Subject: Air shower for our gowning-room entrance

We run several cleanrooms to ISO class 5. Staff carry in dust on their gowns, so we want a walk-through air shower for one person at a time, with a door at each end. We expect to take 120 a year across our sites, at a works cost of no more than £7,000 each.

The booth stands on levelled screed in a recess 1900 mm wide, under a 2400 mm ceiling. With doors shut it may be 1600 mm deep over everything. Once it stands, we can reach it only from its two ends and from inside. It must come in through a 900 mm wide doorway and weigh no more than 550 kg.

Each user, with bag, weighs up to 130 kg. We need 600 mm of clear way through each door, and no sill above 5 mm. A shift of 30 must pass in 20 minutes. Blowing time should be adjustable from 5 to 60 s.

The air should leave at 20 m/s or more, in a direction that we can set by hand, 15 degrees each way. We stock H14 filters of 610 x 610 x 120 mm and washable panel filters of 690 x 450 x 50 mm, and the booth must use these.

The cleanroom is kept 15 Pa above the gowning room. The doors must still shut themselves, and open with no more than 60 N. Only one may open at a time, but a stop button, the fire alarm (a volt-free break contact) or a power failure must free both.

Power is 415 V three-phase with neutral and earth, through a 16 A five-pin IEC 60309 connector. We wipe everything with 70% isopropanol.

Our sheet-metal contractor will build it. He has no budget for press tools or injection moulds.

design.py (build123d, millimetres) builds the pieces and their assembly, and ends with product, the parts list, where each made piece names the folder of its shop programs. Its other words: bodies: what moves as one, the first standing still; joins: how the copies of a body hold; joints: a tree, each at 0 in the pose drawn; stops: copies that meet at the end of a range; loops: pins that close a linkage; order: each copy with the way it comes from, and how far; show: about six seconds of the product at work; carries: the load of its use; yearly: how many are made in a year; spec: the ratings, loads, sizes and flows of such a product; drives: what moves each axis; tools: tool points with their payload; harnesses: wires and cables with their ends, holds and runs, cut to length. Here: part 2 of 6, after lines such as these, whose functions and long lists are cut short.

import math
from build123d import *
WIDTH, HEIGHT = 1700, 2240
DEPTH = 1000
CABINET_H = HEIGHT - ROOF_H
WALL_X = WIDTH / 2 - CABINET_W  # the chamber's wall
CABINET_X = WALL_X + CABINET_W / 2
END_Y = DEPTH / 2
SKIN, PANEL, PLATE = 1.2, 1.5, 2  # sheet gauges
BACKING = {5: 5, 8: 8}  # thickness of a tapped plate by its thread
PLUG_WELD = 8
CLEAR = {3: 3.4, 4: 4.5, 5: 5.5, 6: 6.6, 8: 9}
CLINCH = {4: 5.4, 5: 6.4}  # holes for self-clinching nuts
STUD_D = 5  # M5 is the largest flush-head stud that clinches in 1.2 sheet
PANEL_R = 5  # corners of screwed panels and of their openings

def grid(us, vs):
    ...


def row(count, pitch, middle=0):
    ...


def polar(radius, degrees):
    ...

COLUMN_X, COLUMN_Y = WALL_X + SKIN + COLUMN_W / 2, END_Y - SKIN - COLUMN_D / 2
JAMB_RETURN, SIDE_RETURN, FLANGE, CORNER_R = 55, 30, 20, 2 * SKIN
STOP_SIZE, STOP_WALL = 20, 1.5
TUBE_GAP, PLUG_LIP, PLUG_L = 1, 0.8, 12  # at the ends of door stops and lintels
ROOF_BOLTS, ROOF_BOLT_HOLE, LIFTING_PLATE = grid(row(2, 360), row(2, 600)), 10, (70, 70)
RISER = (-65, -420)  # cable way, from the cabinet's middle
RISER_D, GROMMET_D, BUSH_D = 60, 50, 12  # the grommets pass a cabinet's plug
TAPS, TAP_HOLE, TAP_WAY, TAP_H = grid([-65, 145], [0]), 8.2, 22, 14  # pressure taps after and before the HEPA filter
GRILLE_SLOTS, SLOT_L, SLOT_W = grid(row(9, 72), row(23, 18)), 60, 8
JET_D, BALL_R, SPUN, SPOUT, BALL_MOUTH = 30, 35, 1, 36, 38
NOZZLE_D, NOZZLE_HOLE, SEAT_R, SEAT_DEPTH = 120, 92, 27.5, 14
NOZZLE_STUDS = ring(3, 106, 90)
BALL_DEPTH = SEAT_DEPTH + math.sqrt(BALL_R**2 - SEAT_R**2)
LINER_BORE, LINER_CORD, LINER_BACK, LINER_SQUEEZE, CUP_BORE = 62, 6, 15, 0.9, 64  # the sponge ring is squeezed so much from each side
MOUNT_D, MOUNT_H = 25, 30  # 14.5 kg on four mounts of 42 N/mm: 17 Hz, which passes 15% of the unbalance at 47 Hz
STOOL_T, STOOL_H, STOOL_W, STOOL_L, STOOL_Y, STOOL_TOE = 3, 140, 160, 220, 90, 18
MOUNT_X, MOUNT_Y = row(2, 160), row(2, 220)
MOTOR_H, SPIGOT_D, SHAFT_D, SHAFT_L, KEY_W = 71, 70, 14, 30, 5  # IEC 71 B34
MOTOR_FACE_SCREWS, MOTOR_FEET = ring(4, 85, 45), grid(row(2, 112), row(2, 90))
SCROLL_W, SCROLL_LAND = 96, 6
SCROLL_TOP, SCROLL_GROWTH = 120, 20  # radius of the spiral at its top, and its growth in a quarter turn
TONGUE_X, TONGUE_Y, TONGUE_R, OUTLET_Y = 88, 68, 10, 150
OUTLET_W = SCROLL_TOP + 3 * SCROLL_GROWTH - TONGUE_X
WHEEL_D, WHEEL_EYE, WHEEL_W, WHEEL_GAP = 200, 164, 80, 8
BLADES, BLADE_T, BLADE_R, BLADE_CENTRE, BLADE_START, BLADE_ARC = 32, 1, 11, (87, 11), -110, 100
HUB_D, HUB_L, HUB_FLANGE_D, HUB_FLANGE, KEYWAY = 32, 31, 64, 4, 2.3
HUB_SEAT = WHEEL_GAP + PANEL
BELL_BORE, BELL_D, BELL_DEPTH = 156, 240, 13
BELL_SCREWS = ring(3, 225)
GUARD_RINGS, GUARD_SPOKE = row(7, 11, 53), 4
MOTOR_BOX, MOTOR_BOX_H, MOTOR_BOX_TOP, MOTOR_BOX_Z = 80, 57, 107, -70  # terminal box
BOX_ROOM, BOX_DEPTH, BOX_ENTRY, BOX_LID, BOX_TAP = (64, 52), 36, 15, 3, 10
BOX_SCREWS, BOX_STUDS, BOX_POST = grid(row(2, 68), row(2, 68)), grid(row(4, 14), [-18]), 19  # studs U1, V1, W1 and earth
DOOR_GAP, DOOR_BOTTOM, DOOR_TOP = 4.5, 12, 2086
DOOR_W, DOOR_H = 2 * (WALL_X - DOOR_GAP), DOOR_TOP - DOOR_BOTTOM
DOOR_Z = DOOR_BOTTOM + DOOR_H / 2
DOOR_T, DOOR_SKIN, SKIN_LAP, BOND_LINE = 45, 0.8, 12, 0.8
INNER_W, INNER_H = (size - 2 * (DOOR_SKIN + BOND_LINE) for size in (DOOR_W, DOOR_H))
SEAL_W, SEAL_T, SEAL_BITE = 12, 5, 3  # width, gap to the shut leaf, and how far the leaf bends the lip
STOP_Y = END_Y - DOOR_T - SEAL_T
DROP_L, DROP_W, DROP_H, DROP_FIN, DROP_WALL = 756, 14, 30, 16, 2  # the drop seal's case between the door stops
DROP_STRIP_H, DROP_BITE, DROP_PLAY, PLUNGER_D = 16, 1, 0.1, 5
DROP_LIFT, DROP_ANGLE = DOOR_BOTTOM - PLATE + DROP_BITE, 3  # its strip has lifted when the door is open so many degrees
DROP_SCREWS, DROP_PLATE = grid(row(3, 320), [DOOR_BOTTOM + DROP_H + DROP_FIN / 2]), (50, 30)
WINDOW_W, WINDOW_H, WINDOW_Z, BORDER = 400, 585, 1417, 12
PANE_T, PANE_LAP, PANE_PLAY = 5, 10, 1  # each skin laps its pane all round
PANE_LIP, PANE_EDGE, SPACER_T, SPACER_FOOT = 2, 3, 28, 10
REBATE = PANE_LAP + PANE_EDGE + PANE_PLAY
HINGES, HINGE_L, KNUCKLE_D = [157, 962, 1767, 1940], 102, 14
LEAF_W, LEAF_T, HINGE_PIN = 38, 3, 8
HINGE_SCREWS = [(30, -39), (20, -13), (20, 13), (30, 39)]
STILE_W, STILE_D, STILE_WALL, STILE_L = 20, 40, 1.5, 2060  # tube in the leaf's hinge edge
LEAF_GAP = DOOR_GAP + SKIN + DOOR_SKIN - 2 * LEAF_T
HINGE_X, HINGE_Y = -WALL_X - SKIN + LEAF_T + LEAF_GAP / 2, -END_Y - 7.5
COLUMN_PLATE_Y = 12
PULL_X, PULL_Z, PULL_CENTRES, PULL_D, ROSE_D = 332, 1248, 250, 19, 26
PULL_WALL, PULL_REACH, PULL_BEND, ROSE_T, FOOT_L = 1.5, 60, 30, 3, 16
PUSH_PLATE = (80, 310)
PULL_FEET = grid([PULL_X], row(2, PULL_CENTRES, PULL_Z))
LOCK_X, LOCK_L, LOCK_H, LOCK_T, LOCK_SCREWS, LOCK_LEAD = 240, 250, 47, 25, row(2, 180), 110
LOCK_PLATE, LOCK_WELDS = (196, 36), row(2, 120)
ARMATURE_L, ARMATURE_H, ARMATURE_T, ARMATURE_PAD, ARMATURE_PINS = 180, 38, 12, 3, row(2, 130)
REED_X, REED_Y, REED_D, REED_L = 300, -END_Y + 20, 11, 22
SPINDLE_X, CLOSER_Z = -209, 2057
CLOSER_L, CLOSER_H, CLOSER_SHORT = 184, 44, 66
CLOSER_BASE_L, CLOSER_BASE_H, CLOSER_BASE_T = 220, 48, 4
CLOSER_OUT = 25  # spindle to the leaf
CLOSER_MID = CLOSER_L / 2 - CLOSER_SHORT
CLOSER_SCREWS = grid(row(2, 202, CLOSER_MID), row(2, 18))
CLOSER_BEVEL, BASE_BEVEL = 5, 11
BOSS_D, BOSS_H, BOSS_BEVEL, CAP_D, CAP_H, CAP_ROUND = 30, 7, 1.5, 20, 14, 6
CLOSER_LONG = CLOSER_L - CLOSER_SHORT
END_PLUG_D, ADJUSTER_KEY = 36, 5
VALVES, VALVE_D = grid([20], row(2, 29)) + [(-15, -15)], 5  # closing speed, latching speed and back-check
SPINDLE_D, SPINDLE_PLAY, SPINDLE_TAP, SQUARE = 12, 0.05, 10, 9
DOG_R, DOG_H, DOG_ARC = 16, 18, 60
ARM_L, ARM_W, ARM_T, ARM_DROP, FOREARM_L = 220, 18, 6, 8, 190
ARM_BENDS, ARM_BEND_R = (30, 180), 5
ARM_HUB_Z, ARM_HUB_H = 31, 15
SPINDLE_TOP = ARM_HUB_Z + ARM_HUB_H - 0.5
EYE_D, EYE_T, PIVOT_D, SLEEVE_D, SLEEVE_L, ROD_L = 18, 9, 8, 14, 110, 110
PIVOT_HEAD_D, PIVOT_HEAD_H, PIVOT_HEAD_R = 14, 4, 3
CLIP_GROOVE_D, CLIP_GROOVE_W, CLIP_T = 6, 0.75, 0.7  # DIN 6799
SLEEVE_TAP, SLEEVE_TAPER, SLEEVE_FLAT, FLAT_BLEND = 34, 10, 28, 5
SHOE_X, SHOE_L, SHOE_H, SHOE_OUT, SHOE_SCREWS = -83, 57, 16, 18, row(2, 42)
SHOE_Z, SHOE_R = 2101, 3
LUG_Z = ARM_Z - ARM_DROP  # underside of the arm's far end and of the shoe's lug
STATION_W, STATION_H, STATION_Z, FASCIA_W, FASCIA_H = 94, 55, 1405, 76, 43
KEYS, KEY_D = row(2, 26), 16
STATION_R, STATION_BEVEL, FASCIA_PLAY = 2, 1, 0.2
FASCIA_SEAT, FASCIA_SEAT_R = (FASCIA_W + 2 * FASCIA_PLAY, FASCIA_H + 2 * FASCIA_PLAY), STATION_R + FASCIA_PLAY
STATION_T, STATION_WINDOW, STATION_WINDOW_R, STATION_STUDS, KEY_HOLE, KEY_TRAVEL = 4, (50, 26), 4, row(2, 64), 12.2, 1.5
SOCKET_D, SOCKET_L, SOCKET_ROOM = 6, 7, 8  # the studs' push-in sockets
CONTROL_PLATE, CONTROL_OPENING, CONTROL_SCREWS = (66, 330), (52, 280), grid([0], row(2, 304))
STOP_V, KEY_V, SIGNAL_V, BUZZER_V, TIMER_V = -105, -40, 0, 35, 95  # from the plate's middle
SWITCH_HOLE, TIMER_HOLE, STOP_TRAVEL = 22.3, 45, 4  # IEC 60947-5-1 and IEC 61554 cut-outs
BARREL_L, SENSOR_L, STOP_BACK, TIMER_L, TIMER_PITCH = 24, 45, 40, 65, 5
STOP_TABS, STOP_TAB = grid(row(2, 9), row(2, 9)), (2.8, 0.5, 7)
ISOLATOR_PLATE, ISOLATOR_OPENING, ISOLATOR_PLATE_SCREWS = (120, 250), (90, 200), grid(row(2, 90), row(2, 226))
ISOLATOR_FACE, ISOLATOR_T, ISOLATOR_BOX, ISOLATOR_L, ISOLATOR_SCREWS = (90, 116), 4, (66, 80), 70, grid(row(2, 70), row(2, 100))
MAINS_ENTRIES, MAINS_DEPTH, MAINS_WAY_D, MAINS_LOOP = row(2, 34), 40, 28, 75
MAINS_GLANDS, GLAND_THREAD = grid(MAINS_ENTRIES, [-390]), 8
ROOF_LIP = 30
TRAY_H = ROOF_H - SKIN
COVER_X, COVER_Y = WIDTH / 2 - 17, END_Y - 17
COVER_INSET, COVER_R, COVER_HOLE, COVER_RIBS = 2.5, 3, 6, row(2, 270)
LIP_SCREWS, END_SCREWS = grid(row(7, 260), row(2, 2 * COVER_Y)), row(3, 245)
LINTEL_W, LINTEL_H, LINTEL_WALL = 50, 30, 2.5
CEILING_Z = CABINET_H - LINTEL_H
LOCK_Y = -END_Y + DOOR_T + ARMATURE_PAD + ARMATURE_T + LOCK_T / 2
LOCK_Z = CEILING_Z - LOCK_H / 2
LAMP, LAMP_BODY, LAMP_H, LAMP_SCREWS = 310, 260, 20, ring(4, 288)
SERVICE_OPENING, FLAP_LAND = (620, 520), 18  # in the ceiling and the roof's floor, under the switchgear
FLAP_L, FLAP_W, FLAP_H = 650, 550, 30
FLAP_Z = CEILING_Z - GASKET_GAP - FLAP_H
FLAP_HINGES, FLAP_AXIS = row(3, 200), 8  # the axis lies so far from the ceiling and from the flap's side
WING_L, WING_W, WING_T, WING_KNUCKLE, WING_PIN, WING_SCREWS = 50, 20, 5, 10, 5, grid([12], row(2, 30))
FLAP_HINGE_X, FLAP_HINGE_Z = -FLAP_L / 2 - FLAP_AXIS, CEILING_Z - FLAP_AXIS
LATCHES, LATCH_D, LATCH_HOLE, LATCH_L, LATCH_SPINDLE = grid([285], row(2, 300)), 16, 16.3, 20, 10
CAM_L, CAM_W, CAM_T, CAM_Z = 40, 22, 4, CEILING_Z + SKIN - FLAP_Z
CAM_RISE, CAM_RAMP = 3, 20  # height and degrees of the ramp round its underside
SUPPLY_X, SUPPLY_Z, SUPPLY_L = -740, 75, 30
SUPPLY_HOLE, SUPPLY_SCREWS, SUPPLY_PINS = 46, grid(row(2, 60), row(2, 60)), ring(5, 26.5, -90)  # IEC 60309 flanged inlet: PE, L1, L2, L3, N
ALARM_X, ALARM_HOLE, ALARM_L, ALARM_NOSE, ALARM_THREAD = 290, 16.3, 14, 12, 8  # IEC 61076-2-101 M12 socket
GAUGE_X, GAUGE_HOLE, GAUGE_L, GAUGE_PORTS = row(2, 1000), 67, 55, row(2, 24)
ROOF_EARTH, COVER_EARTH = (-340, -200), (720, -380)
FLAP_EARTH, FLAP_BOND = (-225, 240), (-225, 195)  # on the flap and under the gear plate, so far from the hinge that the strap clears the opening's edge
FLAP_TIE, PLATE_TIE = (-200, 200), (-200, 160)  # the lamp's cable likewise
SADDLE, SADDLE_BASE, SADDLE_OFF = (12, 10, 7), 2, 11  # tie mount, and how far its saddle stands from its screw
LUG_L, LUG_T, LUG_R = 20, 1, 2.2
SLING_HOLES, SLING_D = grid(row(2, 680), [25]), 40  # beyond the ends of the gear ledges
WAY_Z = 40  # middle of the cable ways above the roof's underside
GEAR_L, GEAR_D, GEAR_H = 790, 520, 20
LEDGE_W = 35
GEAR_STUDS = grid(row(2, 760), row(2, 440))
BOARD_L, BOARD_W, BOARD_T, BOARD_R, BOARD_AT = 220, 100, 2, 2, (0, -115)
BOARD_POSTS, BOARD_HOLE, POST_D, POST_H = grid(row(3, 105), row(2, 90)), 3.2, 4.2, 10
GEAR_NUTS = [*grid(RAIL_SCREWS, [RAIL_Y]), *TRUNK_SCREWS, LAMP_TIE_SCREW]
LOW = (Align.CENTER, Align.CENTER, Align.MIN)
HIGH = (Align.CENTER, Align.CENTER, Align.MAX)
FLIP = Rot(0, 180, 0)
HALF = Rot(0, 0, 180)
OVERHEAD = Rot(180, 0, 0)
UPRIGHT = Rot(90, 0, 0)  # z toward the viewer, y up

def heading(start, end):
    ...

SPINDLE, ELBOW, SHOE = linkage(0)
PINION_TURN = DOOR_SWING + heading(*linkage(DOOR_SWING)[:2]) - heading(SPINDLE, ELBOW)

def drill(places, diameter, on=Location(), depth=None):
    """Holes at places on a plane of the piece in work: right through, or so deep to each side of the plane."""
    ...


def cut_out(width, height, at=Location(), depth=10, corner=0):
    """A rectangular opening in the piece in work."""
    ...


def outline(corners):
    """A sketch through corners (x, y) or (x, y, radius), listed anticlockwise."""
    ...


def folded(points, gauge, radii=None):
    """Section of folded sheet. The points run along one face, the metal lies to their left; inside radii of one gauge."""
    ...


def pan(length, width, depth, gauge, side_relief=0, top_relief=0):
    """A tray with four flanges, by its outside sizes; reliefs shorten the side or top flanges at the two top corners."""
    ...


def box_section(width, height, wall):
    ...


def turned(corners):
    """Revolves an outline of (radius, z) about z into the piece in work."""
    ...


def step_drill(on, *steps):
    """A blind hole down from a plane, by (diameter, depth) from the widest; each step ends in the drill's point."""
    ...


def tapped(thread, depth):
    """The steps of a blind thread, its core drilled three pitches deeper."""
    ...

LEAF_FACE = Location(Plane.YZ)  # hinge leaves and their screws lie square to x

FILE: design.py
def make_nozzle_ball():
    """Hollow ball with its spout, open behind, about its centre"""
    with BuildPart() as ball:
        for radius, spout, blend, mode in ((BALL_R, JET_D / 2 + SPUN, 2, Mode.ADD), (BALL_R - SPUN, JET_D / 2, 2 + SPUN, Mode.SUBTRACT)):
            with BuildSketch(Plane.XZ) as half:
                Circle(radius)
                Rectangle(2 * spout, SPOUT, align=(Align.CENTER, Align.MIN))
                with Locations((0, -BALL_R)):
                    Rectangle(2 * BALL_R, 3 * BALL_R, align=Align.MIN, mode=Mode.INTERSECT)
                fillet(half.vertices().sort_by_distance((spout, math.sqrt(radius**2 - spout**2), 0))[0], blend)
            revolve(axis=Axis.Z, mode=mode)
        with Locations((0, 0, -BALL_R)):  # trimmed square to the sheet
            Cone(BALL_R * math.tan(math.radians(BALL_MOUTH)), 0, BALL_R, align=LOW, mode=Mode.SUBTRACT)
    return ball.part


def make_nozzle_cup():
    """Retaining cup behind the panel; it presses the liner on the ball"""
    floor = PANEL - BALL_DEPTH - LINER_BACK - LINER_CORD / 2 + LINER_SQUEEZE
    corner = LINER_BORE / 2 + LINER_CORD - LINER_SQUEEZE - 0.3
    with BuildPart() as cup:
        revolve(Plane.XZ * folded([(NOZZLE_D / 2, 0), (NOZZLE_HOLE / 2 - 1, 0), (corner, floor), (CUP_BORE / 2, floor)], SPUN, [2, 2]), Axis.Z)
        drill(NOZZLE_STUDS, CLEAR[4])
    return cup.part


# ---- Blower: z along the shaft from the motor's face, the outlet toward +y


def spiral(land=0):
    """Corners and radii of the scroll's three full quarters, with 2 mm of flat between them."""
    top, left, bottom, right = (SCROLL_TOP + land + k * SCROLL_GROWTH for k in range(4))
    return [(-left, top, (top + left) / 2 - 1), (-left, -bottom, (left + bottom) / 2 - 1), (right, -bottom, (bottom + right) / 2 - 1)]


def make_scroll_wrap():
    """Rolled from the outlet round to the tongue"""
    quarters = spiral()[::-1]
    points = [(TONGUE_X + OUTLET_W, OUTLET_Y), *[corner[:2] for corner in quarters], (TONGUE_X + TONGUE_Y - SCROLL_TOP, SCROLL_TOP), (TONGUE_X, TONGUE_Y), (TONGUE_X, OUTLET_Y)]
    with BuildPart() as wrap:
        extrude(folded(points, SKIN, [corner[2] for corner in quarters] + [SCROLL_TOP - 12, TONGUE_R]), SCROLL_W)
    return wrap.part


def scroll_side():
    left, right = TONGUE_X - SCROLL_LAND, TONGUE_X + OUTLET_W + SCROLL_LAND
    return outline([*spiral(SCROLL_LAND), (right, OUTLET_Y), (left, OUTLET_Y), (left, SCROLL_TOP + SCROLL_LAND, 3)])


def make_scroll_back():
    """Sits on the motor's IEC FT85 face"""
    with BuildPart() as back:
        extrude(scroll_side(), PLATE)
        drill([(0, 0)], SPIGOT_D + 0.3)
        drill(MOTOR_FACE_SCREWS, CLEAR[6])
    return back.part


def make_scroll_front():
    """The wheel goes in through its hole"""
    with BuildPart() as front:
        extrude(scroll_side(), SKIN)
        drill([(0, 0)], WHEEL_D + 6)
        drill(BELL_SCREWS, CLINCH[5])
    return front.part


def make_inlet_bell():
    """Leads the air into the wheel's eye"""
    with BuildPart() as bell:
        revolve(Plane.XZ * folded([(BELL_D / 2, SPUN), (BELL_BORE / 2, SPUN), (BELL_BORE / 2, -BELL_DEPTH)], SPUN, [8]), Axis.Z)
        drill(BELL_SCREWS, CLEAR[5])
    return bell.part


def make_inlet_guard():
    """Keeps fingers from the wheel while the pre-filter is out for washing"""
    with BuildPart() as guard:
        with BuildSketch():
            Circle(BELL_D / 2)
            for radius in reversed(GUARD_RINGS):
                Circle(radius + SLOT_W / 2, mode=Mode.SUBTRACT)
                Circle(radius - SLOT_W / 2)
            for angle in row(3, 60):
                Rectangle(WHEEL_D, GUARD_SPOKE, angle)
        extrude(amount=PLATE)
        drill(BELL_SCREWS, CLEAR[5])
    return guard.part


def make_blower_wheel():
    """Forward-curved wheel, keyed on the motor's shaft (DIN 6885) and drawn against its shoulder"""
    with BuildSketch() as blade:
        Circle(BLADE_R + BLADE_T)
        Circle(BLADE_R, mode=Mode.SUBTRACT)
        Polygon((0, 0), *[polar(2 * BLADE_R, turn) for turn in row(3, BLADE_ARC / 2, BLADE_START + BLADE_ARC / 2)], align=None, mode=Mode.INTERSECT)
    with BuildPart() as wheel:
        Cylinder(HUB_D / 2, HUB_L, align=LOW)
        with Locations((0, 0, HUB_SEAT)):
            Cylinder(WHEEL_D / 2, PANEL, align=HIGH)
            Cylinder(HUB_FLANGE_D / 2, HUB_FLANGE, align=LOW)
        with BuildSketch(Plane.XY.offset(HUB_SEAT)), PolarLocations(0, BLADES), Locations(BLADE_CENTRE):
            add(blade.sketch)
        extrude(amount=WHEEL_W)
        with BuildSketch(Plane.XY.offset(HUB_SEAT + WHEEL_W)):
            Circle(WHEEL_D / 2)
            Circle(WHEEL_EYE / 2, mode=Mode.SUBTRACT)
        extrude(amount=PANEL)
        Hole(SHAFT_D / 2)
        Box(SHAFT_D / 2 + KEYWAY, KEY_W, HUB_L, align=(Align.MIN, Align.CENTER, Align.MIN), mode=Mode.SUBTRACT)
    return wheel.part


def make_motor_stool():
    """Carries motor and scroll on four rubber mounts"""
    half, top = STOOL_W / 2 - STOOL_T, STOOL_H - STOOL_T
    left = [(MOUNT_Y[0] - STOOL_TOE, 0), (-half, 0), (-half, top)]
    with BuildPart() as stool:
        extrude(Plane.YZ * folded(left + [(-y, z) for y, z in reversed(left)], STOOL_T, [4] * 4), STOOL_L / 2, both=True)
        drill(grid(MOUNT_X, MOUNT_Y), CLEAR[8])
        drill(MOTOR_FEET, CLEAR[6])
    return stool.part


BOX_RIM = Pos(0, MOTOR_BOX_TOP, MOTOR_BOX_Z) * Rot(-90, 0, 0)  # z out of the terminal box, y toward its gland
BOX_GLAND = BOX_RIM * Pos(0, MOTOR_BOX / 2, -BOX_ENTRY) * Rot(-90, 0, 0)


def make_motor_case():
    """IEC 71 B34 induction motor with fins, slotted fan cowl, feet and terminal box; it comes linked in star"""
    with BuildPart() as case:
        turned([(0, -215), (68, -215, 12), (68, -160), (56, -160), (56, -18), (52.5, -12), (52.5, 0), (SPIGOT_D / 2, 0), (SPIGOT_D / 2, 2.5), (28, 2.5), (28, -2), (8.55, -2), (8.55, -150), (0, -150)])
        with Locations((0, 0, -90)), PolarLocations(60, 20):
            Box(14, 2.5, 140)
        with Locations(*[(x, 4 - MOTOR_H, -STOOL_Y) for x in row(2, 100)]):
            Box(36, 8, 112)
        with Locations(*[(x, 18 - MOTOR_H, -STOOL_Y) for x in row(2, 74)]):
            Box(10, 34, 112)
        with Locations(BOX_RIM):
            Box(MOTOR_BOX, MOTOR_BOX, MOTOR_BOX_H, align=HIGH)
        for room in (BOX_ROOM, BOX_ROOM[::-1]):
            cut_out(*room, BOX_RIM, BOX_DEPTH)
        drill(BOX_SCREWS, 4, BOX_RIM, BOX_TAP)
        drill([(0, 0)], 16, BOX_GLAND, GLAND_THREAD + 1)
        for stud in (BOX_RIM * Pos(x, y, BOX_POST - BOX_DEPTH) for x, y in BOX_STUDS):
            with Locations(stud):
                Cylinder(5, BOX_POST, align=HIGH)
                Cylinder(2, 7, align=LOW)
            extrude(stud * Pos(0, 0, LUG_T) * hexagon(FLATS[4]), 3.2)
        for y in row(7, 12):
            cut_out(70, 6, Pos(0, y, -215), 3)
        drill(MOTOR_FACE_SCREWS, 6, depth=12)
        feet = Pos(0, -MOTOR_H, -STOOL_Y) * Rot(-90, 0, 0)
        drill(MOTOR_FEET, 7, feet, 8)
        drill(MOTOR_FEET, 18, feet * Pos(0, 0, 23), 15)
    return case.part


def make_terminal_lid():
    """Shuts the motor's terminal box"""
    with BuildPart() as lid:
        Box(MOTOR_BOX, MOTOR_BOX, BOX_LID, align=LOW)
        chamfer(lid.edges().group_by(Axis.Z)[-1], 1)
        drill(BOX_SCREWS, CLEAR[4])
    return lid.part


def key_section():
    with BuildSketch(mode=Mode.PRIVATE) as section:
        SlotOverall(22, KEY_W, rotation=90)
    return Pos(SHAFT_D / 2 - 3, 0, SHAFT_L / 2) * (Plane.YZ * section.sketch)


def make_motor_shaft():
    """With its key and tapped end"""
    with BuildPart() as shaft:
        turned([(0, -149.9), (8.5, -149.9), (8.5, 0), (SHAFT_D / 2, 0), (SHAFT_D / 2, SHAFT_L - 0.5), (SHAFT_D / 2 - 0.5, SHAFT_L), (0, SHAFT_L)])
        extrude(key_section(), KEY_W)
        drill([(0, 0, SHAFT_L)], 5, depth=15)
    return shaft.part


def make_rubber_mount():
    """Bobbin mount with a stud below and a thread above"""
    with BuildPart() as mount:
        turned([(0, -18), (4, -18), (4, 0), (MOUNT_D / 2, 0), (MOUNT_D / 2, MOUNT_H), (4, MOUNT_H), (4, MOUNT_H - 9), (0, MOUNT_H - 9)])
    return mount.part


# ---- Door leaf: x across, y up from the floor, z out of its face

HINGE_PLATE, CLOSER_PLATE, ARMATURE_PLATE, SHOE_PLATE = (30, 140), (230, 54), (200, 90), (120, SHOE_H)
HINGE_PLATE_IN = 2 * DOOR_SKIN + HINGE_PLATE[0] / 2  # its middle, behind the door's face
HINGE_PLATE_SCREWS = [(y + HINGE_Y + END_Y - HINGE_PLATE_IN, z) for y, z in HINGE_SCREWS]
STILE_X, STILE_IN = DOOR_SKIN + BACKING[5] + (STILE_W - DOOR_W) / 2, DOOR_SKIN + STILE_D / 2
STILE_HOLES = [(y + HINGE_Y + END_Y - STILE_IN, height + z - DOOR_Z) for height in HINGES for y, z in HINGE_SCREWS]
COLUMN_PLATE_SCREWS = [(-HINGE_Y - COLUMN_Y - COLUMN_PLATE_Y - y, z) for y, z in HINGE_SCREWS]
CLOSER_PLATE_SCREWS = [(x - CLOSER_MID, z) for x, z in CLOSER_SCREWS]
CORE_PLAY, CORE_HOLE = 4, 16
DOOR_MAGNET = Pos(REED_X, DOOR_TOP, -END_Y - REED_Y) * Rot(-90, 0, 0)


def make_outer_skin():
    with BuildPart() as skin:
        with Locations(Pos(0, DOOR_Z) * FLIP):
            add(pan(DOOR_W, DOOR_H, DOOR_T - 2 * DOOR_SKIN, DOOR_SKIN))
        cut_out(WINDOW_W, WINDOW_H, Pos(0, WINDOW_Z))
        for height in HINGES:
            cut_out(HINGE_L + 1, 2 * LEAF_W + 1, Pos(-DOOR_W / 2, height, -END_Y - HINGE_Y) * LEAF_FACE, 2.5 * DOOR_SKIN)
        drill(PULL_FEET, CLEAR[8])
        drill(CLOSER_SCREWS, CLEAR[5], Pos(SPINDLE_X, CLOSER_Z))
        drill([(0, 0)], REED_D, DOOR_MAGNET, 2)
    return skin.part


def make_inner_skin():
    """Nests in the outer skin, with room all round for both coats and the adhesive"""
    with BuildPart() as skin:
        with Locations((0, DOOR_Z)):
            add(pan(INNER_W, INNER_H, SKIN_LAP, DOOR_SKIN))
        cut_out(WINDOW_W, WINDOW_H, Pos(0, WINDOW_Z))
        for height in HINGES:  # reliefs part the long fold on the hinge side
            cut_out(6, 30, Pos(-INNER_W / 2, height) * LEAF_FACE, 2.5 * DOOR_SKIN)
        drill([*PULL_FEET, (LOCK_X, LOCK_Z)], CLEAR[8])
        drill(grid(ARMATURE_PINS, [0]), CLEAR[4], Pos(LOCK_X, LOCK_Z))
        drill(DROP_SCREWS, CLEAR[5])
    return skin.part


def make_lap_adhesive():
    """Fills the gap between the flanges of the two skins"""
    with BuildPart() as bead:
        with BuildSketch(Plane.XY.offset(2 * DOOR_SKIN)), Locations((0, DOOR_Z)):
            Rectangle(INNER_W + 2 * BOND_LINE, INNER_H + 2 * BOND_LINE)
            Rectangle(INNER_W, INNER_H, mode=Mode.SUBTRACT)
        extrude(amount=SKIN_LAP - 2 * DOOR_SKIN)
    return bead.part


def make_door_core():
    """Paper honeycomb, trimmed round the inserts and recessed under the hinge stile and the tapped plates; its cells are not drawn"""
    with BuildPart() as core:
        with Locations((0, DOOR_Z, -DOOR_T / 2)):
            Box(INNER_W - 4 * DOOR_SKIN, INNER_H - 4 * DOOR_SKIN, DOOR_T - 2 * DOOR_SKIN)
        cut_out(WINDOW_W + 2 * (REBATE + SPACER_FOOT), WINDOW_H + 2 * (REBATE + SPACER_FOOT), Pos(0, WINDOW_Z), DOOR_T)
        cut_out(2 * STILE_W, DOOR_H, Pos(STILE_X - STILE_W / 2, DOOR_Z, -DOOR_SKIN), STILE_D)
        for x, z in DROP_SCREWS:
            cut_out(*[size + CORE_PLAY for size in DROP_PLATE], Pos(x, z, DOOR_SKIN - DOOR_T), BACKING[5])
        for (length, height), x, z, skin, thread in ((CLOSER_PLATE, SPINDLE_X + CLOSER_MID, CLOSER_Z, -DOOR_SKIN, 5), (ARMATURE_PLATE, LOCK_X, LOCK_Z, DOOR_SKIN - DOOR_T, 8)):
            cut_out(length + CORE_PLAY, 2 * (DOOR_TOP - z) + height + CORE_PLAY, Pos(x, DOOR_TOP, skin), BACKING[thread])
        drill([*PULL_FEET, *DROP_SCREWS, (LOCK_X, LOCK_Z)], CORE_HOLE)
        drill(CLOSER_SCREWS, CORE_HOLE / 2, Pos(SPINDLE_X, CLOSER_Z))
        drill([(0, 0)], CORE_HOLE, DOOR_MAGNET, REED_L + CORE_PLAY)
    return core.part


def make_hinge_stile():
    """Carries all four hinge plates, so that a leaf thrown against the end of its swing does not load the mortised flange"""
    with BuildPart() as stile:
        extrude(box_section(STILE_W, STILE_D, STILE_WALL), STILE_L / 2, both=True)
        drill(STILE_HOLES, CLEAR[6], Pos(-STILE_W / 2, 0) * LEAF_FACE, 2 * STILE_WALL)
    return stile.part


def make_backing_plate(size, holes=(), thread=5):
    """Tapped plate behind a skin"""
    with BuildPart() as plate:
        with BuildSketch():
            RectangleRounded(*size, 2)
        extrude(amount=BACKING[thread])
        if holes:
            drill(holes, thread)
    return plate.part


def make_armature_plate(threads=((0, 0),)):
    """Spreads a pull on the locked door over the inner skin and the core; the armature's pins enter its two holes"""
    with BuildPart() as plate:
        add(make_backing_plate(ARMATURE_PLATE, threads, 8))
        drill(grid(ARMATURE_PINS, [0]), CLEAR[8])
    return plate.part


def mitre(length):
    """Cuts both ends of a bar along x at 45 degrees; it is this long at y = 0 and shorter toward +y."""
    reach = REBATE + SPACER_FOOT + BORDER
    extrude(outline([(-length / 2 - reach, -reach), (length / 2 + reach, -reach), (length / 2 - reach, reach), (reach - length / 2, reach)]), DOOR_T, both=True, mode=Mode.INTERSECT)


def spacer_section():
    skin, ledge, foot, web = DOOR_T / 2 - DOOR_SKIN, SPACER_T / 2, -REBATE - SPACER_FOOT, -REBATE - PANEL
    lower = [(foot, -skin), (-REBATE, -skin), (-REBATE, -ledge), (BORDER, -ledge)]
    hollow = [(BORDER - PANEL, PANEL - ledge), (web, PANEL - ledge), (web, PANEL - skin), (foot, PANEL - skin)]
    return lower + [(y, -z) for y, z in reversed(hollow + lower)] + hollow


def make_window_spacer(length):
    """Aluminium section between the skins; each pane is shut in between one of its ledges and a skin"""
    with BuildPart() as spacer:
        extrude(Plane.YZ * outline(spacer_section()), length, both=True)
        mitre(length)
    return spacer.part


def channel_section():
    top, back = PANE_T + 2 * PANE_LIP, -PANE_LAP - PANE_EDGE
    return [(back, 0), (BORDER, 0), (BORDER, PANE_LIP), (-PANE_LAP, PANE_LIP), (-PANE_LAP, top - PANE_LIP), (BORDER, top - PANE_LIP), (BORDER, top), (back, top)]


def make_pane_gasket(length):
    """Sponge channel round a pane's edge, its lips squeezed by a third; what stands out from under the skin is the window's black border."""
    with BuildPart() as gasket:
        extrude(Plane.YZ * outline(channel_section()), length, both=True)
        mitre(length)
    return gasket.part


def make_pane():
    with BuildPart() as pane:
        Box(WINDOW_W + 2 * PANE_LAP, WINDOW_H + 2 * PANE_LAP, PANE_T, align=LOW)
    return pane.part


def make_pull():
    """D handle of bent tube."""
    half = PULL_CENTRES / 2
    with BuildPart() as pull:
        with BuildLine(Plane.YZ):
            FilletPolyline((-half, 0), (-half, PULL_REACH), (half, PULL_REACH), (half, 0), radius=PULL_BEND)
        with BuildSketch(), Locations((0, -half)):
            Circle(PULL_D / 2)
            Circle(PULL_D / 2 - PULL_WALL, mode=Mode.SUBTRACT)
        sweep()
    return pull.part


def foot_profile():
    spigot, rose = PULL_D / 2 - PULL_WALL - 0.15, ROSE_D / 2
    return [(rose, 0), (rose, ROSE_T - 1), (rose - 1, ROSE_T), (spigot, ROSE_T), (spigot, FOOT_L - 1), (spigot - 1, FOOT_L)]


def make_pull_foot():
    """Rose with a tapped spigot, welded in the tube's end."""
    with BuildPart() as foot:
        turned([(4, 0), *foot_profile(), (4, FOOT_L)])
    return foot.part


def make_push_plate():
    """On the chamber side, under the heads of the pull's bolts"""
    with BuildPart() as plate:
        with BuildSketch():
            RectangleRounded(*PUSH_PLATE, PANEL_R)
        extrude(amount=PANEL)
        drill(grid([0], row(2, PULL_CENTRES)), CLEAR[8])
    return plate.part


def make_hinge_leaf(side):
    """Butt hinge about its pin: side -1 is the frame's leaf with three knuckles, side 1 the door's with two."""
    knuckles = row(5, HINGE_L / 5)
    own, other = (knuckles[1::2], knuckles[::2]) if side > 0 else (knuckles[::2], knuckles[1::2])
    with BuildPart() as leaf:
        with Locations((side * (LEAF_GAP + LEAF_T) / 2, LEAF_W / 2)):
            Box(LEAF_T, LEAF_W, HINGE_L)
        with Locations(*[(0, 0, z) for z in own]):
            Cylinder(KNUCKLE_D / 2, HINGE_L / 5)
        with Locations(*[(0, 0, z) for z in other]):
            Cylinder(KNUCKLE_D / 2 + 0.5, HINGE_L / 5 + 0.1, mode=Mode.SUBTRACT)
        drill([(0, 0)], HINGE_PIN + 0.1 * (side > 0))
        with Locations(*[Pos(side * LEAF_GAP / 2, y, z) * Rot(0, -90 * side, 0) for y, z in HINGE_SCREWS]):
            CounterSinkHole(CLEAR[5] / 2, 5.6, LEAF_T + 1, 90)
    return leaf.part


SEAL_X = INNER_W / 2 - 2 * DOOR_SKIN - SEAL_W / 2
JAMB_SEAL_L, HEAD_SEAL_L = CEILING_Z + 4 - PLATE, 2 * SEAL_X + SEAL_W


def seal_section():
    edge, tip = SEAL_W / 2, SEAL_T + SEAL_BITE
    return [(-edge, 0), (edge, 0), (edge, 1.2), (1.5 - edge, 1.2), (edge, tip - 1.1), (edge, tip), (-edge, 1.5)]


def make_seal(length):
    """V strip on the rebate, drawn free. It seals any gap from 2.5 to 7.5, and all three strips take about 3 N m of the closer's 17"""
    with BuildPart() as seal:
        extrude(Plane.YZ * outline(seal_section()), length / 2, both=True)
    return seal.part

def make_drop_seal_case():
    """On the leaf's chamber side. In the last degrees of shutting the hinge jamb pushes its plunger in, and a leaf spring lowers the strip."""
    top, fin = DOOR_BOTTOM + DROP_H, DOOR_BOTTOM + DROP_H + DROP_FIN
    with BuildPart() as case:
        extrude(Plane.YZ * outline([(DOOR_BOTTOM, 0), (fin, 0), (fin, DROP_WALL), (top, DROP_WALL), (top, DROP_W, 3), (DOOR_BOTTOM, DROP_W)]), DROP_L / 2, both=True)
        cut_out(DROP_L, 2 * DROP_STRIP_H, Pos(0, DOOR_BOTTOM, DROP_W / 2), DROP_W / 2 - DROP_WALL)
        with Locations(Pos(DROP_L / 2, top - 7, DROP_W - 4) * LEAF_FACE):
            Cylinder(PLUNGER_D / 2, WALL_X - STOP_SIZE - DROP_L / 2, align=LOW)
        drill(DROP_SCREWS, CLEAR[5])
    return case.part


def make_drop_seal_strip():
    """Its rounded nose presses on the booth's floor; lifted, it is level with the leaf's lower edge"""
    near, far, nose = DROP_WALL + DROP_PLAY, DROP_W - DROP_WALL - DROP_PLAY, DOOR_BOTTOM - DROP_LIFT
    with BuildPart() as strip:
        extrude(Plane.YZ * outline([(nose, near, 4), (nose + DROP_STRIP_H, near), (nose + DROP_STRIP_H, far), (nose, far, 4)]), DROP_L / 2, both=True)
    return strip.part


def make_lock():
    """Holding magnet, its pole face toward -y"""
    with BuildPart() as lock:
        Box(LOCK_L, LOCK_T, LOCK_H)
        for z in row(2, 16):
            cut_out(ARMATURE_L, 5, Pos(0, -LOCK_T / 2, z) * UPRIGHT, 0.5)
        drill(grid(LOCK_SCREWS, [0]), CLEAR[5])
    return lock.part


def make_armature():
    """Rocks on a rubber pad; two pins keep it from turning"""
    with BuildPart() as armature:
        Box(ARMATURE_L, ARMATURE_H, ARMATURE_T, align=HIGH)
        CounterSinkHole(4.25, 9.5, counter_sink_angle=90)
        with Locations(*[(x, 0, -ARMATURE_T) for x in ARMATURE_PINS]):
            Cylinder(2, 8, align=HIGH)
    return armature.part


def make_reed_case():
    """Recessed door contact, or its magnet, with a flange and a catch for thin sheet"""
    wall = REED_D / 2
    with BuildPart() as case:
        turned([(0, -REED_L), (wall, -REED_L), (wall, -5), (wall + 0.4, -SKIN), (wall, -SKIN), (wall, 0), (7, 0), (7, 1), (0, 1)])
    return case.part


# ---- Closer: origin on the spindle, x along the leaf, the leaf toward +y
# A catalogue closer to EN 1154 with its arm set. Its spring is set to shut the leaf with 17 N m, against 9.7 for 15 Pa of room pressure
# and 5.7 for seals, drop seal and hinges; opening takes 40 N at the pull. From 70 degrees its back-check brakes a leaf that is flung open.

ALONG_X = Rot(0, 90, 0)
ARM_HEADING = heading(SPINDLE, ELBOW)


def base_outline():
    x, z = CLOSER_BASE_L / 2, CLOSER_BASE_H / 2
    end = [(x - BASE_BEVEL, -z), (x, BASE_BEVEL - z), (x, z - BASE_BEVEL), (x - BASE_BEVEL, z)]
    return [(CLOSER_MID + way * along, way * high) for way in (1, -1) for along, high in end]


def sector(radius, degrees):
    with BuildSketch(mode=Mode.PRIVATE) as shape:
        with BuildLine():
            arc = CenterArc((0, 0), radius, 0, degrees)
            Polyline(arc @ 1, (0, 0), arc @ 0)
        make_face()
    return shape.sketch


def make_closer_body():
    boss, top, cap = BOSS_D / 2, CLOSER_H / 2 + BOSS_H, CAP_D / 2
    with BuildPart() as body:
        with BuildSketch(Plane.YZ.offset(-CLOSER_SHORT)) as section:
            with Locations((CLOSER_OUT, 0)):
                Rectangle(CLOSER_OUT + CLOSER_H / 2, CLOSER_H, align=(Align.MAX, Align.CENTER))
            chamfer(section.vertices().group_by(Axis.X)[0], CLOSER_BEVEL)
        extrude(amount=CLOSER_L)
        extrude(Plane.XZ.offset(-CLOSER_OUT) * outline(base_outline()), CLOSER_BASE_T)
        drill(CLOSER_SCREWS, CLEAR[5], UPRIGHT)
        # The spindle's two bearings, and the cap on its free end
        turned([(0, -top - CAP_H), (cap, -top - CAP_H, CAP_ROUND), (cap, -top), (boss - BOSS_BEVEL, -top), (boss, BOSS_BEVEL - top),
                (boss, top - BOSS_BEVEL), (boss - BOSS_BEVEL, top), (0, top)])
        drill([(0, 0)], SPINDLE_D, depth=top)
        # End plugs, the spring's adjuster and the three valve screws
        drill([(0, 0, -CLOSER_SHORT), (0, 0, CLOSER_LONG)], END_PLUG_D, ALONG_X, 0.5)
        extrude(Pos(CLOSER_LONG, 0) * ALONG_X * hexagon(ADJUSTER_KEY), -ADJUSTER_KEY, mode=Mode.SUBTRACT)
        drill(VALVES, VALVE_D, Pos(-CLOSER_SHORT, 0) * LEAF_FACE, 0.5)
        for y, z in VALVES:
            cut_out(1, VALVE_D - 1, Pos(-CLOSER_SHORT, y, z) * LEAF_FACE, 2)
        extrude(Rot(0, 0, -DOG_ARC / 2) * sector(DOG_R + 0.5, PINION_TURN + 1.5 * DOG_ARC), DOG_H / 2 + SPINDLE_PLAY, both=True, mode=Mode.SUBTRACT)
    return body.part


def make_closer_pinion():
    """The closer's spindle, with a square for the arm"""
    with BuildPart() as pinion:
        with Locations((0, 0, SPINDLE_TOP)):
            Cylinder((SPINDLE_D - SPINDLE_PLAY) / 2, SPINDLE_TOP + CLOSER_H / 2, align=HIGH)
        extrude(sector(DOG_R, DOG_ARC), DOG_H / 2, both=True)
        with BuildSketch(Plane.XY.offset(ARM_HUB_Z)):
            Circle(SPINDLE_D)
            Rectangle(SQUARE - SPINDLE_PLAY, SQUARE - SPINDLE_PLAY, ARM_HEADING, mode=Mode.SUBTRACT)
        extrude(amount=ARM_HUB_H, mode=Mode.SUBTRACT)
        step_drill(Pos(0, 0, SPINDLE_TOP), *tapped(5, SPINDLE_TAP))
    return pinion.part


def make_closer_arm():
    """With a hub for the spindle's square; it is set down along its length to pass under the forearm."""
    with BuildPart() as arm:
        extrude(Plane.XZ * folded([(-ARM_W, 0), *zip(ARM_BENDS, (0, -ARM_DROP)), (ARM_L + ARM_W, -ARM_DROP)], ARM_T, [ARM_BEND_R] * 2), ARM_W, both=True)
        with BuildSketch(), Locations((ARM_L / 2, 0)):
            SlotCenterToCenter(ARM_L, ARM_W)
        extrude(amount=2 * ARM_DROP, both=True, mode=Mode.INTERSECT)
        with BuildSketch():
            Circle(ARM_W / 2)
            Rectangle(SQUARE, SQUARE, mode=Mode.SUBTRACT)
        extrude(amount=-ARM_HUB_H)
        drill([(0, 0)], CLEAR[5])
        drill([(ARM_L, 0)], PIVOT_D)
    return arm.part


def make_forearm_sleeve():
    """Flattened ball end at the elbow; the eye bolt screws into its other end to set the length."""
    with BuildPart() as sleeve:
        with BuildSketch():
            Circle(EYE_D / 2)
            Polygon((0, 0), (SLEEVE_L, 0), (SLEEVE_L, SLEEVE_D / 2 - 1), (SLEEVE_L - SLEEVE_TAPER, SLEEVE_D / 2), (0, SLEEVE_D / 2), align=None)
            Rectangle(3 * SLEEVE_L, EYE_D, align=(Align.CENTER, Align.MAX), mode=Mode.SUBTRACT)
        revolve(axis=Axis.X)
        for z in row(2, EYE_T + EYE_D):
            cut_out(2 * (SLEEVE_FLAT + FLAT_BLEND), EYE_D, Pos(0, 0, z) * UPRIGHT, EYE_D, FLAT_BLEND)
        drill([(0, 0)], PIVOT_D)
        step_drill(Pos(SLEEVE_L, 0) * ALONG_X, *tapped(8, SLEEVE_TAP))
    return sleeve.part


def make_eye_bolt():
    """DIN 444 M8, the forearm's adjustable half."""
    with BuildPart() as bolt:
        Cylinder(EYE_D / 2, EYE_T)
        with Locations(ALONG_X):
            Cylinder(4, ROD_L, align=LOW)
        drill([(0, 0)], PIVOT_D)
    return bolt.part


PIVOT_GRIP = EYE_T + ARM_T + 0.1


def pivot_profile():
    shank, neck, head, groove = PIVOT_D / 2 - 0.03, CLIP_GROOVE_D / 2, PIVOT_HEAD_D / 2, -PIVOT_GRIP - CLIP_GROOVE_W
    return [(shank - 0.4, groove - 1.5), (shank, groove - 1.1), (shank, groove), (neck, groove), (neck, -PIVOT_GRIP), (shank, -PIVOT_GRIP), (shank, 0),
            (head, 0), (head, PIVOT_HEAD_H, PIVOT_HEAD_R), (0, PIVOT_HEAD_H)]


def make_pivot_pin():
    """Headed, with a groove for a DIN 6799 clip."""
    with BuildPart() as pin:
        turned([(0, pivot_profile()[0][1]), *pivot_profile()])
    return pin.part


def shoe_outline():
    """In plan: the plate and its lug."""
    lug, plate = EYE_D / 2, SHOE_OUT - ARM_T
    half = [(lug, -lug, lug - 0.5), (lug, plate, 5), (SHOE_L / 2, plate), (SHOE_L / 2, SHOE_OUT)]
    return half + [(-x, *rest) for x, *rest in reversed(half)]


def make_closer_shoe():
    """About its pivot, with the lug's underside on z = 0."""
    with BuildPart() as shoe:
        extrude(outline(shoe_outline()), ARM_T)
        split(bisect_by=Plane.XZ.offset(ARM_T - SHOE_OUT))
        with BuildSketch(Plane.XZ.offset(-SHOE_OUT)), Locations((0, SHOE_Z - LUG_Z)):
            RectangleRounded(SHOE_L, SHOE_H, SHOE_R)
        extrude(amount=ARM_T)
        drill([(0, 0)], PIVOT_D)
        drill(grid(SHOE_SCREWS, [SHOE_Z - LUG_Z]), CLEAR[5], UPRIGHT)
    return shoe.part


# ---- Roof


def both_ends(places):
    return places + [(-x, -y) for x, y in places]


RISER_AT = (CABINET_X + RISER[0], RISER[1])
ROOF_BOLT_AT, TAP_AT = (both_ends([(CABINET_X + x, y) for x, y in places]) for places in (ROOF_BOLTS, TAPS))
BUSH_AT, MAINS_AT = both_ends([(LOCK_X + LOCK_LEAD, LOCK_Y)]), [(-CABINET_X - x, -y) for x, y in MAINS_GLANDS]
REAR_FASCIA = HALF * Pos(0, -END_Y) * UPRIGHT


def make_roof_pan():
    """Bottom, both fascias and the lips for the cover, in one folded sheet."""
    front = [(ROOF_LIP - END_Y, TRAY_H), (-END_Y, TRAY_H), (-END_Y, 0)]
    with BuildPart() as roof:
        extrude(Plane.YZ * folded(front + [(-y, z) for y, z in reversed(front)], SKIN, [CORNER_R] * 4), WIDTH / 2, both=True)
        for fascia in (HALF * REAR_FASCIA, REAR_FASCIA):
            drill(grid(SHOE_SCREWS, [0]), CLEAR[5], fascia * Pos(SHOE_X, SHOE_Z - CABINET_H), 2)
        # The service opening, and holes for bolts, cables, door contacts, studs, inlet, fire alarm, gauges and cover
        cut_out(*SERVICE_OPENING, corner=PANEL_R)
        drill(MAINS_AT, MAINS_WAY_D, depth=2)
        drill(ROOF_BOLT_AT, ROOF_BOLT_HOLE, depth=2)
        drill(TAP_AT, TAP_WAY, depth=2)
        drill(both_ends([RISER_AT]), GROMMET_D, depth=2)
        drill(BUSH_AT, BUSH_D, depth=2)
        drill(both_ends([(REED_X, REED_Y)]), REED_D, depth=2)
        drill([ROOF_EARTH, COVER_EARTH], STUD_D, depth=2)
        drill([(-SUPPLY_X, SUPPLY_Z)], SUPPLY_HOLE, REAR_FASCIA, 2)
        drill([(-ALARM_X, SUPPLY_Z)], ALARM_HOLE, REAR_FASCIA, 2)
        drill(grid(GAUGE_X, [SUPPLY_Z]), GAUGE_HOLE, REAR_FASCIA, 2)
        drill(SUPPLY_SCREWS, CLINCH[5], REAR_FASCIA * Pos(-SUPPLY_X, SUPPLY_Z), 2)
        drill(LIP_SCREWS, CLINCH[5], Pos(0, 0, TRAY_H), 2)
    return roof.part


def roof_web():
    return pan(DEPTH - 2 * SKIN, TRAY_H - SKIN, ROOF_LIP, SKIN, top_relief=ROOF_LIP - 3)


WEB_Z = (TRAY_H + SKIN) / 2  # middle of the roof's ends and beams


def make_roof_end():
    """Shuts the roof's side"""
    with BuildPart() as end:
        add(roof_web())
        drill(grid(END_SCREWS, [0]), CLINCH[5], Pos(0, TRAY_H - WEB_Z, WIDTH / 2 - COVER_X) * UPRIGHT, 2)
    return end.part


def make_roof_beam():
    """Stands over a chamber wall and props the cover; the roof is hoisted by its sling holes"""
    with BuildPart() as beam:
        add(roof_web())
        drill(grid(row(2, -2 * RISER[1]), [WAY_Z - WEB_Z]), GROMMET_D)
        drill(SLING_HOLES, SLING_D)
    return beam.part


COVER_SCREWS = LIP_SCREWS + both_ends(grid([COVER_X], END_SCREWS))


def make_roof_cover():
    """Goes on when the booth is erected; the electrics are serviced from the chamber"""
    with BuildPart() as cover:
        with BuildSketch():
            RectangleRounded(WIDTH - 2 * COVER_INSET, DEPTH - 2 * COVER_INSET, COVER_R)
        extrude(amount=SKIN)
        drill(COVER_SCREWS, COVER_HOLE)
        drill([COVER_EARTH], STUD_D)
    return cover.part


LINTEL_L, LINTEL_LOCK, LEAD_HOLE = 2 * (WALL_X - TUBE_GAP), (LOCK_X, LOCK_Y + STOP_Y - LINTEL_W / 2, -LINTEL_H / 2), 20


def make_lintel():
    """Rebate over a door, drilled for the lock and for the plug welds of its plate"""
    lock = Pos(*LINTEL_LOCK)
    with BuildPart() as lintel:
        extrude(Plane.YZ * box_section(LINTEL_W, LINTEL_H, LINTEL_WALL), LINTEL_L / 2, both=True)
        drill(grid(LOCK_SCREWS, [0]), CLEAR[5], lock, 2 * LINTEL_WALL)
        drill(grid(LOCK_WELDS, [0]), PLUG_WELD, lock, 2 * LINTEL_WALL)
        drill([(LOCK_LEAD, 0)], LEAD_HOLE, lock)
    return lintel.part


def make_ceiling():
    """Tray between the lintels, with the service opening"""
    with BuildPart() as ceiling:
        add(pan(LINTEL_L, 2 * (STOP_Y - LINTEL_W), LINTEL_H, SKIN))
        cut_out(*SERVICE_OPENING, corner=PANEL_R)
        drill([(FLAP_HINGE_X - out, middle + y) for middle in FLAP_HINGES for out, y in WING_SCREWS], CLINCH[4])
    return ceiling.part


def make_service_flap():
    """Carries the lamp, and swings down into the chamber to bare the switchgear; its rim shuts on a gasket"""
    with BuildPart() as flap:
        add(pan(FLAP_L, FLAP_W, FLAP_H, PANEL))
        cut_out(LAMP_BODY + 4, LAMP_BODY + 4, corner=2)
        drill(LAMP_SCREWS, CLINCH[5])
        drill(LATCHES, LATCH_HOLE)
        drill([FLAP_EARTH], STUD_D)
        drill([FLAP_TIE], 4, Pos(0, SADDLE_OFF))
        drill([(middle + y, -out) for middle in FLAP_HINGES for out, y in WING_SCREWS], CLINCH[4], Pos(-FLAP_L / 2, 0, FLAP_HINGE_Z - FLAP_Z) * LEAF_FACE, 2 * PANEL)
    return flap.part


def make_hinge_wing(pin):
    """Half of a friction hinge about y, lying on z = -FLAP_AXIS: the middle knuckle, or the two outer ones and the pin"""
    knuckles, along_y = row(3, WING_L / 3), (90, 0, 0)
    own, other = (knuckles[::2], knuckles[1:2]) if pin else (knuckles[1:2], knuckles[::2])
    with BuildPart() as wing:
        with Locations((WING_W / 2, 0, -FLAP_AXIS)):
            Box(WING_W, WING_L, WING_T, align=LOW)
        with Locations(*grid([0], own)):
            Cylinder(WING_KNUCKLE / 2, WING_L / 3, rotation=along_y)
        with Locations(*grid([0], other)):
            Cylinder(WING_KNUCKLE / 2 + 0.5, WING_L / 3 + 0.1, rotation=along_y, mode=Mode.SUBTRACT)
        if pin:
            Cylinder(WING_PIN / 2, WING_L, rotation=along_y)
        else:
            drill([(0, 0)], WING_PIN + 0.05, UPRIGHT)
        drill(WING_SCREWS, CLEAR[4])
    return wing.part


def make_latch_body():
    """Quarter-turn latch"""
    with BuildPart() as body:
        turned([(0, -3), (LATCH_D / 2 + 2, -3), (LATCH_D / 2 + 3, 0), (LATCH_D / 2, 0), (LATCH_D / 2, LATCH_L), (0, LATCH_L)])
        drill([(0, 0)], LATCH_SPINDLE + 0.1)
    return body.part


def make_latch_cam():
    """Turned by a square key, so that only a fitter opens the flap; its ramp draws the flap on to the gasket"""
    spindle = LATCH_SPINDLE / 2
    with BuildPart() as cam:
        turned([(0, -3), (spindle, -3), (spindle, LATCH_L + 0.1), (spindle + 2, LATCH_L + 0.1), (spindle + 2, CAM_Z + CAM_RISE), (0, CAM_Z + CAM_RISE)])
        with BuildSketch(Plane.XY.offset(CAM_Z + CAM_RISE)) as tongue, Locations(((CAM_L - CAM_W / 2) / 2, 0)):
            SlotCenterToCenter(CAM_L - CAM_W / 2, CAM_W)
        extrude(amount=CAM_T - CAM_RISE)
        extrude(tongue.sketch, CAM_RISE, dir=(0, 0, -1), taper=90 - CAM_RAMP)
        cut_out(6, 6, depth=4)
    return cam.part


def make_gear_ledge():
    """On a roof beam; the gear plate's end lies on it"""
    with BuildPart() as ledge:
        extrude(Plane.XZ * folded([(-LEDGE_W, 0), (0, 0), (0, GEAR_H)], PANEL), GEAR_D / 2, both=True)
        drill([(x - WALL_X, y) for x, y in GEAR_STUDS if x > 0], STUD_D)
    return ledge.part


def make_gear_plate():
    """Spans the roof's beams, and carries rail, trunking and controller on its underside"""
    edge = GEAR_D / 2
    with BuildPart() as plate:
        extrude(Plane.YZ * folded([(-edge, GEAR_H), (-edge, 0), (edge, 0), (edge, GEAR_H)], PANEL), GEAR_L / 2, both=True)
        drill(GEAR_STUDS, STUD_D + 1)
        drill([FLAP_BOND], STUD_D)
        drill(GEAR_NUTS, CLINCH[4], OVERHEAD)
        drill(BOARD_POSTS, POST_D, OVERHEAD * Pos(*BOARD_AT))
    return plate.part


def make_controller_board():
    """Interlock and blowing cycle"""
    with BuildPart() as board:
        with BuildSketch():
            RectangleRounded(BOARD_L, BOARD_W, BOARD_R)
        extrude(amount=BOARD_T)
        drill(BOARD_POSTS, BOARD_HOLE)
    return board.part


# ---- Door station


def make_station_bezel():
    with BuildPart() as bezel:
        with BuildSketch():
            RectangleRounded(STATION_W, STATION_H, STATION_R)
        extrude(amount=STATION_T)
        chamfer(bezel.edges().group_by(Axis.Z)[-1], STATION_BEVEL)
        cut_out(*FASCIA_SEAT, Pos(0, 0, STATION_T), PANEL, corner=FASCIA_SEAT_R)
        cut_out(*STATION_WINDOW, corner=STATION_WINDOW_R)
        drill(grid(STATION_STUDS, [0]), SOCKET_ROOM)
    return bezel.part


def make_station_fascia():
    with BuildPart() as fascia:
        with BuildSketch():
            RectangleRounded(FASCIA_W, FASCIA_H, STATION_R)
        extrude(amount=PANEL)
        drill(grid(KEYS, [0]), KEY_HOLE)
    return fascia.part


def make_station_socket():
    """Snaps into the cabinet and grips a stud, so that the station is prised off from the front"""
    wall = SOCKET_D / 2
    with BuildPart() as socket:
        turned([(2, -SOCKET_L), (wall - 0.3, -SOCKET_L), (wall + 0.4, -SKIN), (wall, -SKIN), (wall, 0), (wall + 0.8, 0), (wall + 0.8, 1), (2, 1)])
    return socket.part


def make_control_plate():
    """Comes out of the chamber's wall with all its switches"""
    with BuildPart() as plate:
        with BuildSketch():
            RectangleRounded(*CONTROL_PLATE, PANEL_R)
        extrude(amount=PLATE)
        drill(CONTROL_SCREWS, CLEAR[5])
        drill([(0, STOP_V)], SWITCH_HOLE)
        drill(grid([0], [KEY_V, SIGNAL_V, BUZZER_V]), KEY_HOLE)
        cut_out(TIMER_HOLE, TIMER_HOLE, Pos(0, TIMER_V))
    return plate.part


def make_isolator_plate():
    """The isolator is fitted and wired on it, and comes out with it on a loop of cable"""
    with BuildPart() as plate:
        with BuildSketch():
            RectangleRounded(*ISOLATOR_PLATE, PANEL_R)
        extrude(amount=PLATE)
        cut_out(*[size + 1 for size in ISOLATOR_BOX], corner=1)
        drill(ISOLATOR_SCREWS, CLEAR[4])
        drill(ISOLATOR_PLATE_SCREWS, CLEAR[5])
    return plate.part


# ---- Bought electrics: the panel's face on z = 0, the body behind it


def make_key_body():
    with BuildPart() as body:
        turned([(0, -BARREL_L), (6, -BARREL_L), (6, 0), (KEY_D / 2, 0), (KEY_D / 2 - 1, 1.5), (4.6, 1.5), (4.6, -4 - KEY_TRAVEL), (0, -4 - KEY_TRAVEL)])
    return body.part


def make_key_cap():
    with BuildPart() as cap:
        turned([(0, -4), (4.5, -4), (4.5, 3, 1), (0, 3)])
    return cap.part


def make_barrel(length):
    """Signal lamp or beam sensor: a domed face on an M12 x 1 barrel."""
    with BuildPart() as barrel:
        turned([(0, -length), (6, -length), (6, 0), (KEY_D / 2, 0), (KEY_D / 2, 3, 2.5), (0, 3)])
    return barrel.part


def make_buzzer():
    """Sounds through the hole in its face"""
    with BuildPart() as buzzer:
        add(make_barrel(BARREL_L))
        Hole(2.5, 14)
    return buzzer.part


def make_stop_body():
    """One-piece 22 mm emergency stop, with four 2.8 mm tabs"""
    with BuildPart() as body:
        turned([(0, -STOP_BACK), (11, -STOP_BACK), (11, 0), (15, 0), (15, 10), (7.1, 10), (7.1, -10), (0, -10)])
        with Locations(*[(x, y, -STOP_BACK) for x, y in STOP_TABS]):
            Box(*STOP_TAB, align=HIGH)
    return body.part


def make_stop_mushroom():
    """Its red head"""
    under = 10 + STOP_TRAVEL
    with BuildPart() as head:
        turned([(0, -4), (7, -4), (7, under), (20, under), (20, under + 11, 8), (0, under + 11)])
    return head.part


def make_timer():
    """48 x 48 countdown timer with its display, four keys, and four screw terminals behind"""
    with BuildPart() as timer:
        Box(48, 48, 6, align=LOW)
        Box(TIMER_HOLE - 0.2, TIMER_HOLE - 0.2, TIMER_L, align=HIGH)
        drill(grid(row(4, TIMER_PITCH), [0]), 3, Pos(0, 0, -TIMER_L), 0.5)
        cut_out(38, 20, Pos(0, 8, 6), 0.5)
        with Locations(*[(x, -14, 6) for x in row(4, 10)]):
            Box(7, 6, 1, align=LOW)
    return timer.part


def make_timer_clip():
    """Ratchet frame that comes with the timer"""
    with BuildPart() as clip:
        Box(50, 58, 10, align=HIGH)
        cut_out(TIMER_HOLE - 0.2, TIMER_HOLE - 0.2)
    return clip.part


ISOLATOR_ENTRIES = [Pos(x, -ISOLATOR_BOX[1] / 2, -MAINS_DEPTH) * UPRIGHT for x in MAINS_ENTRIES]  # M16 x 1.5, in the case's underside
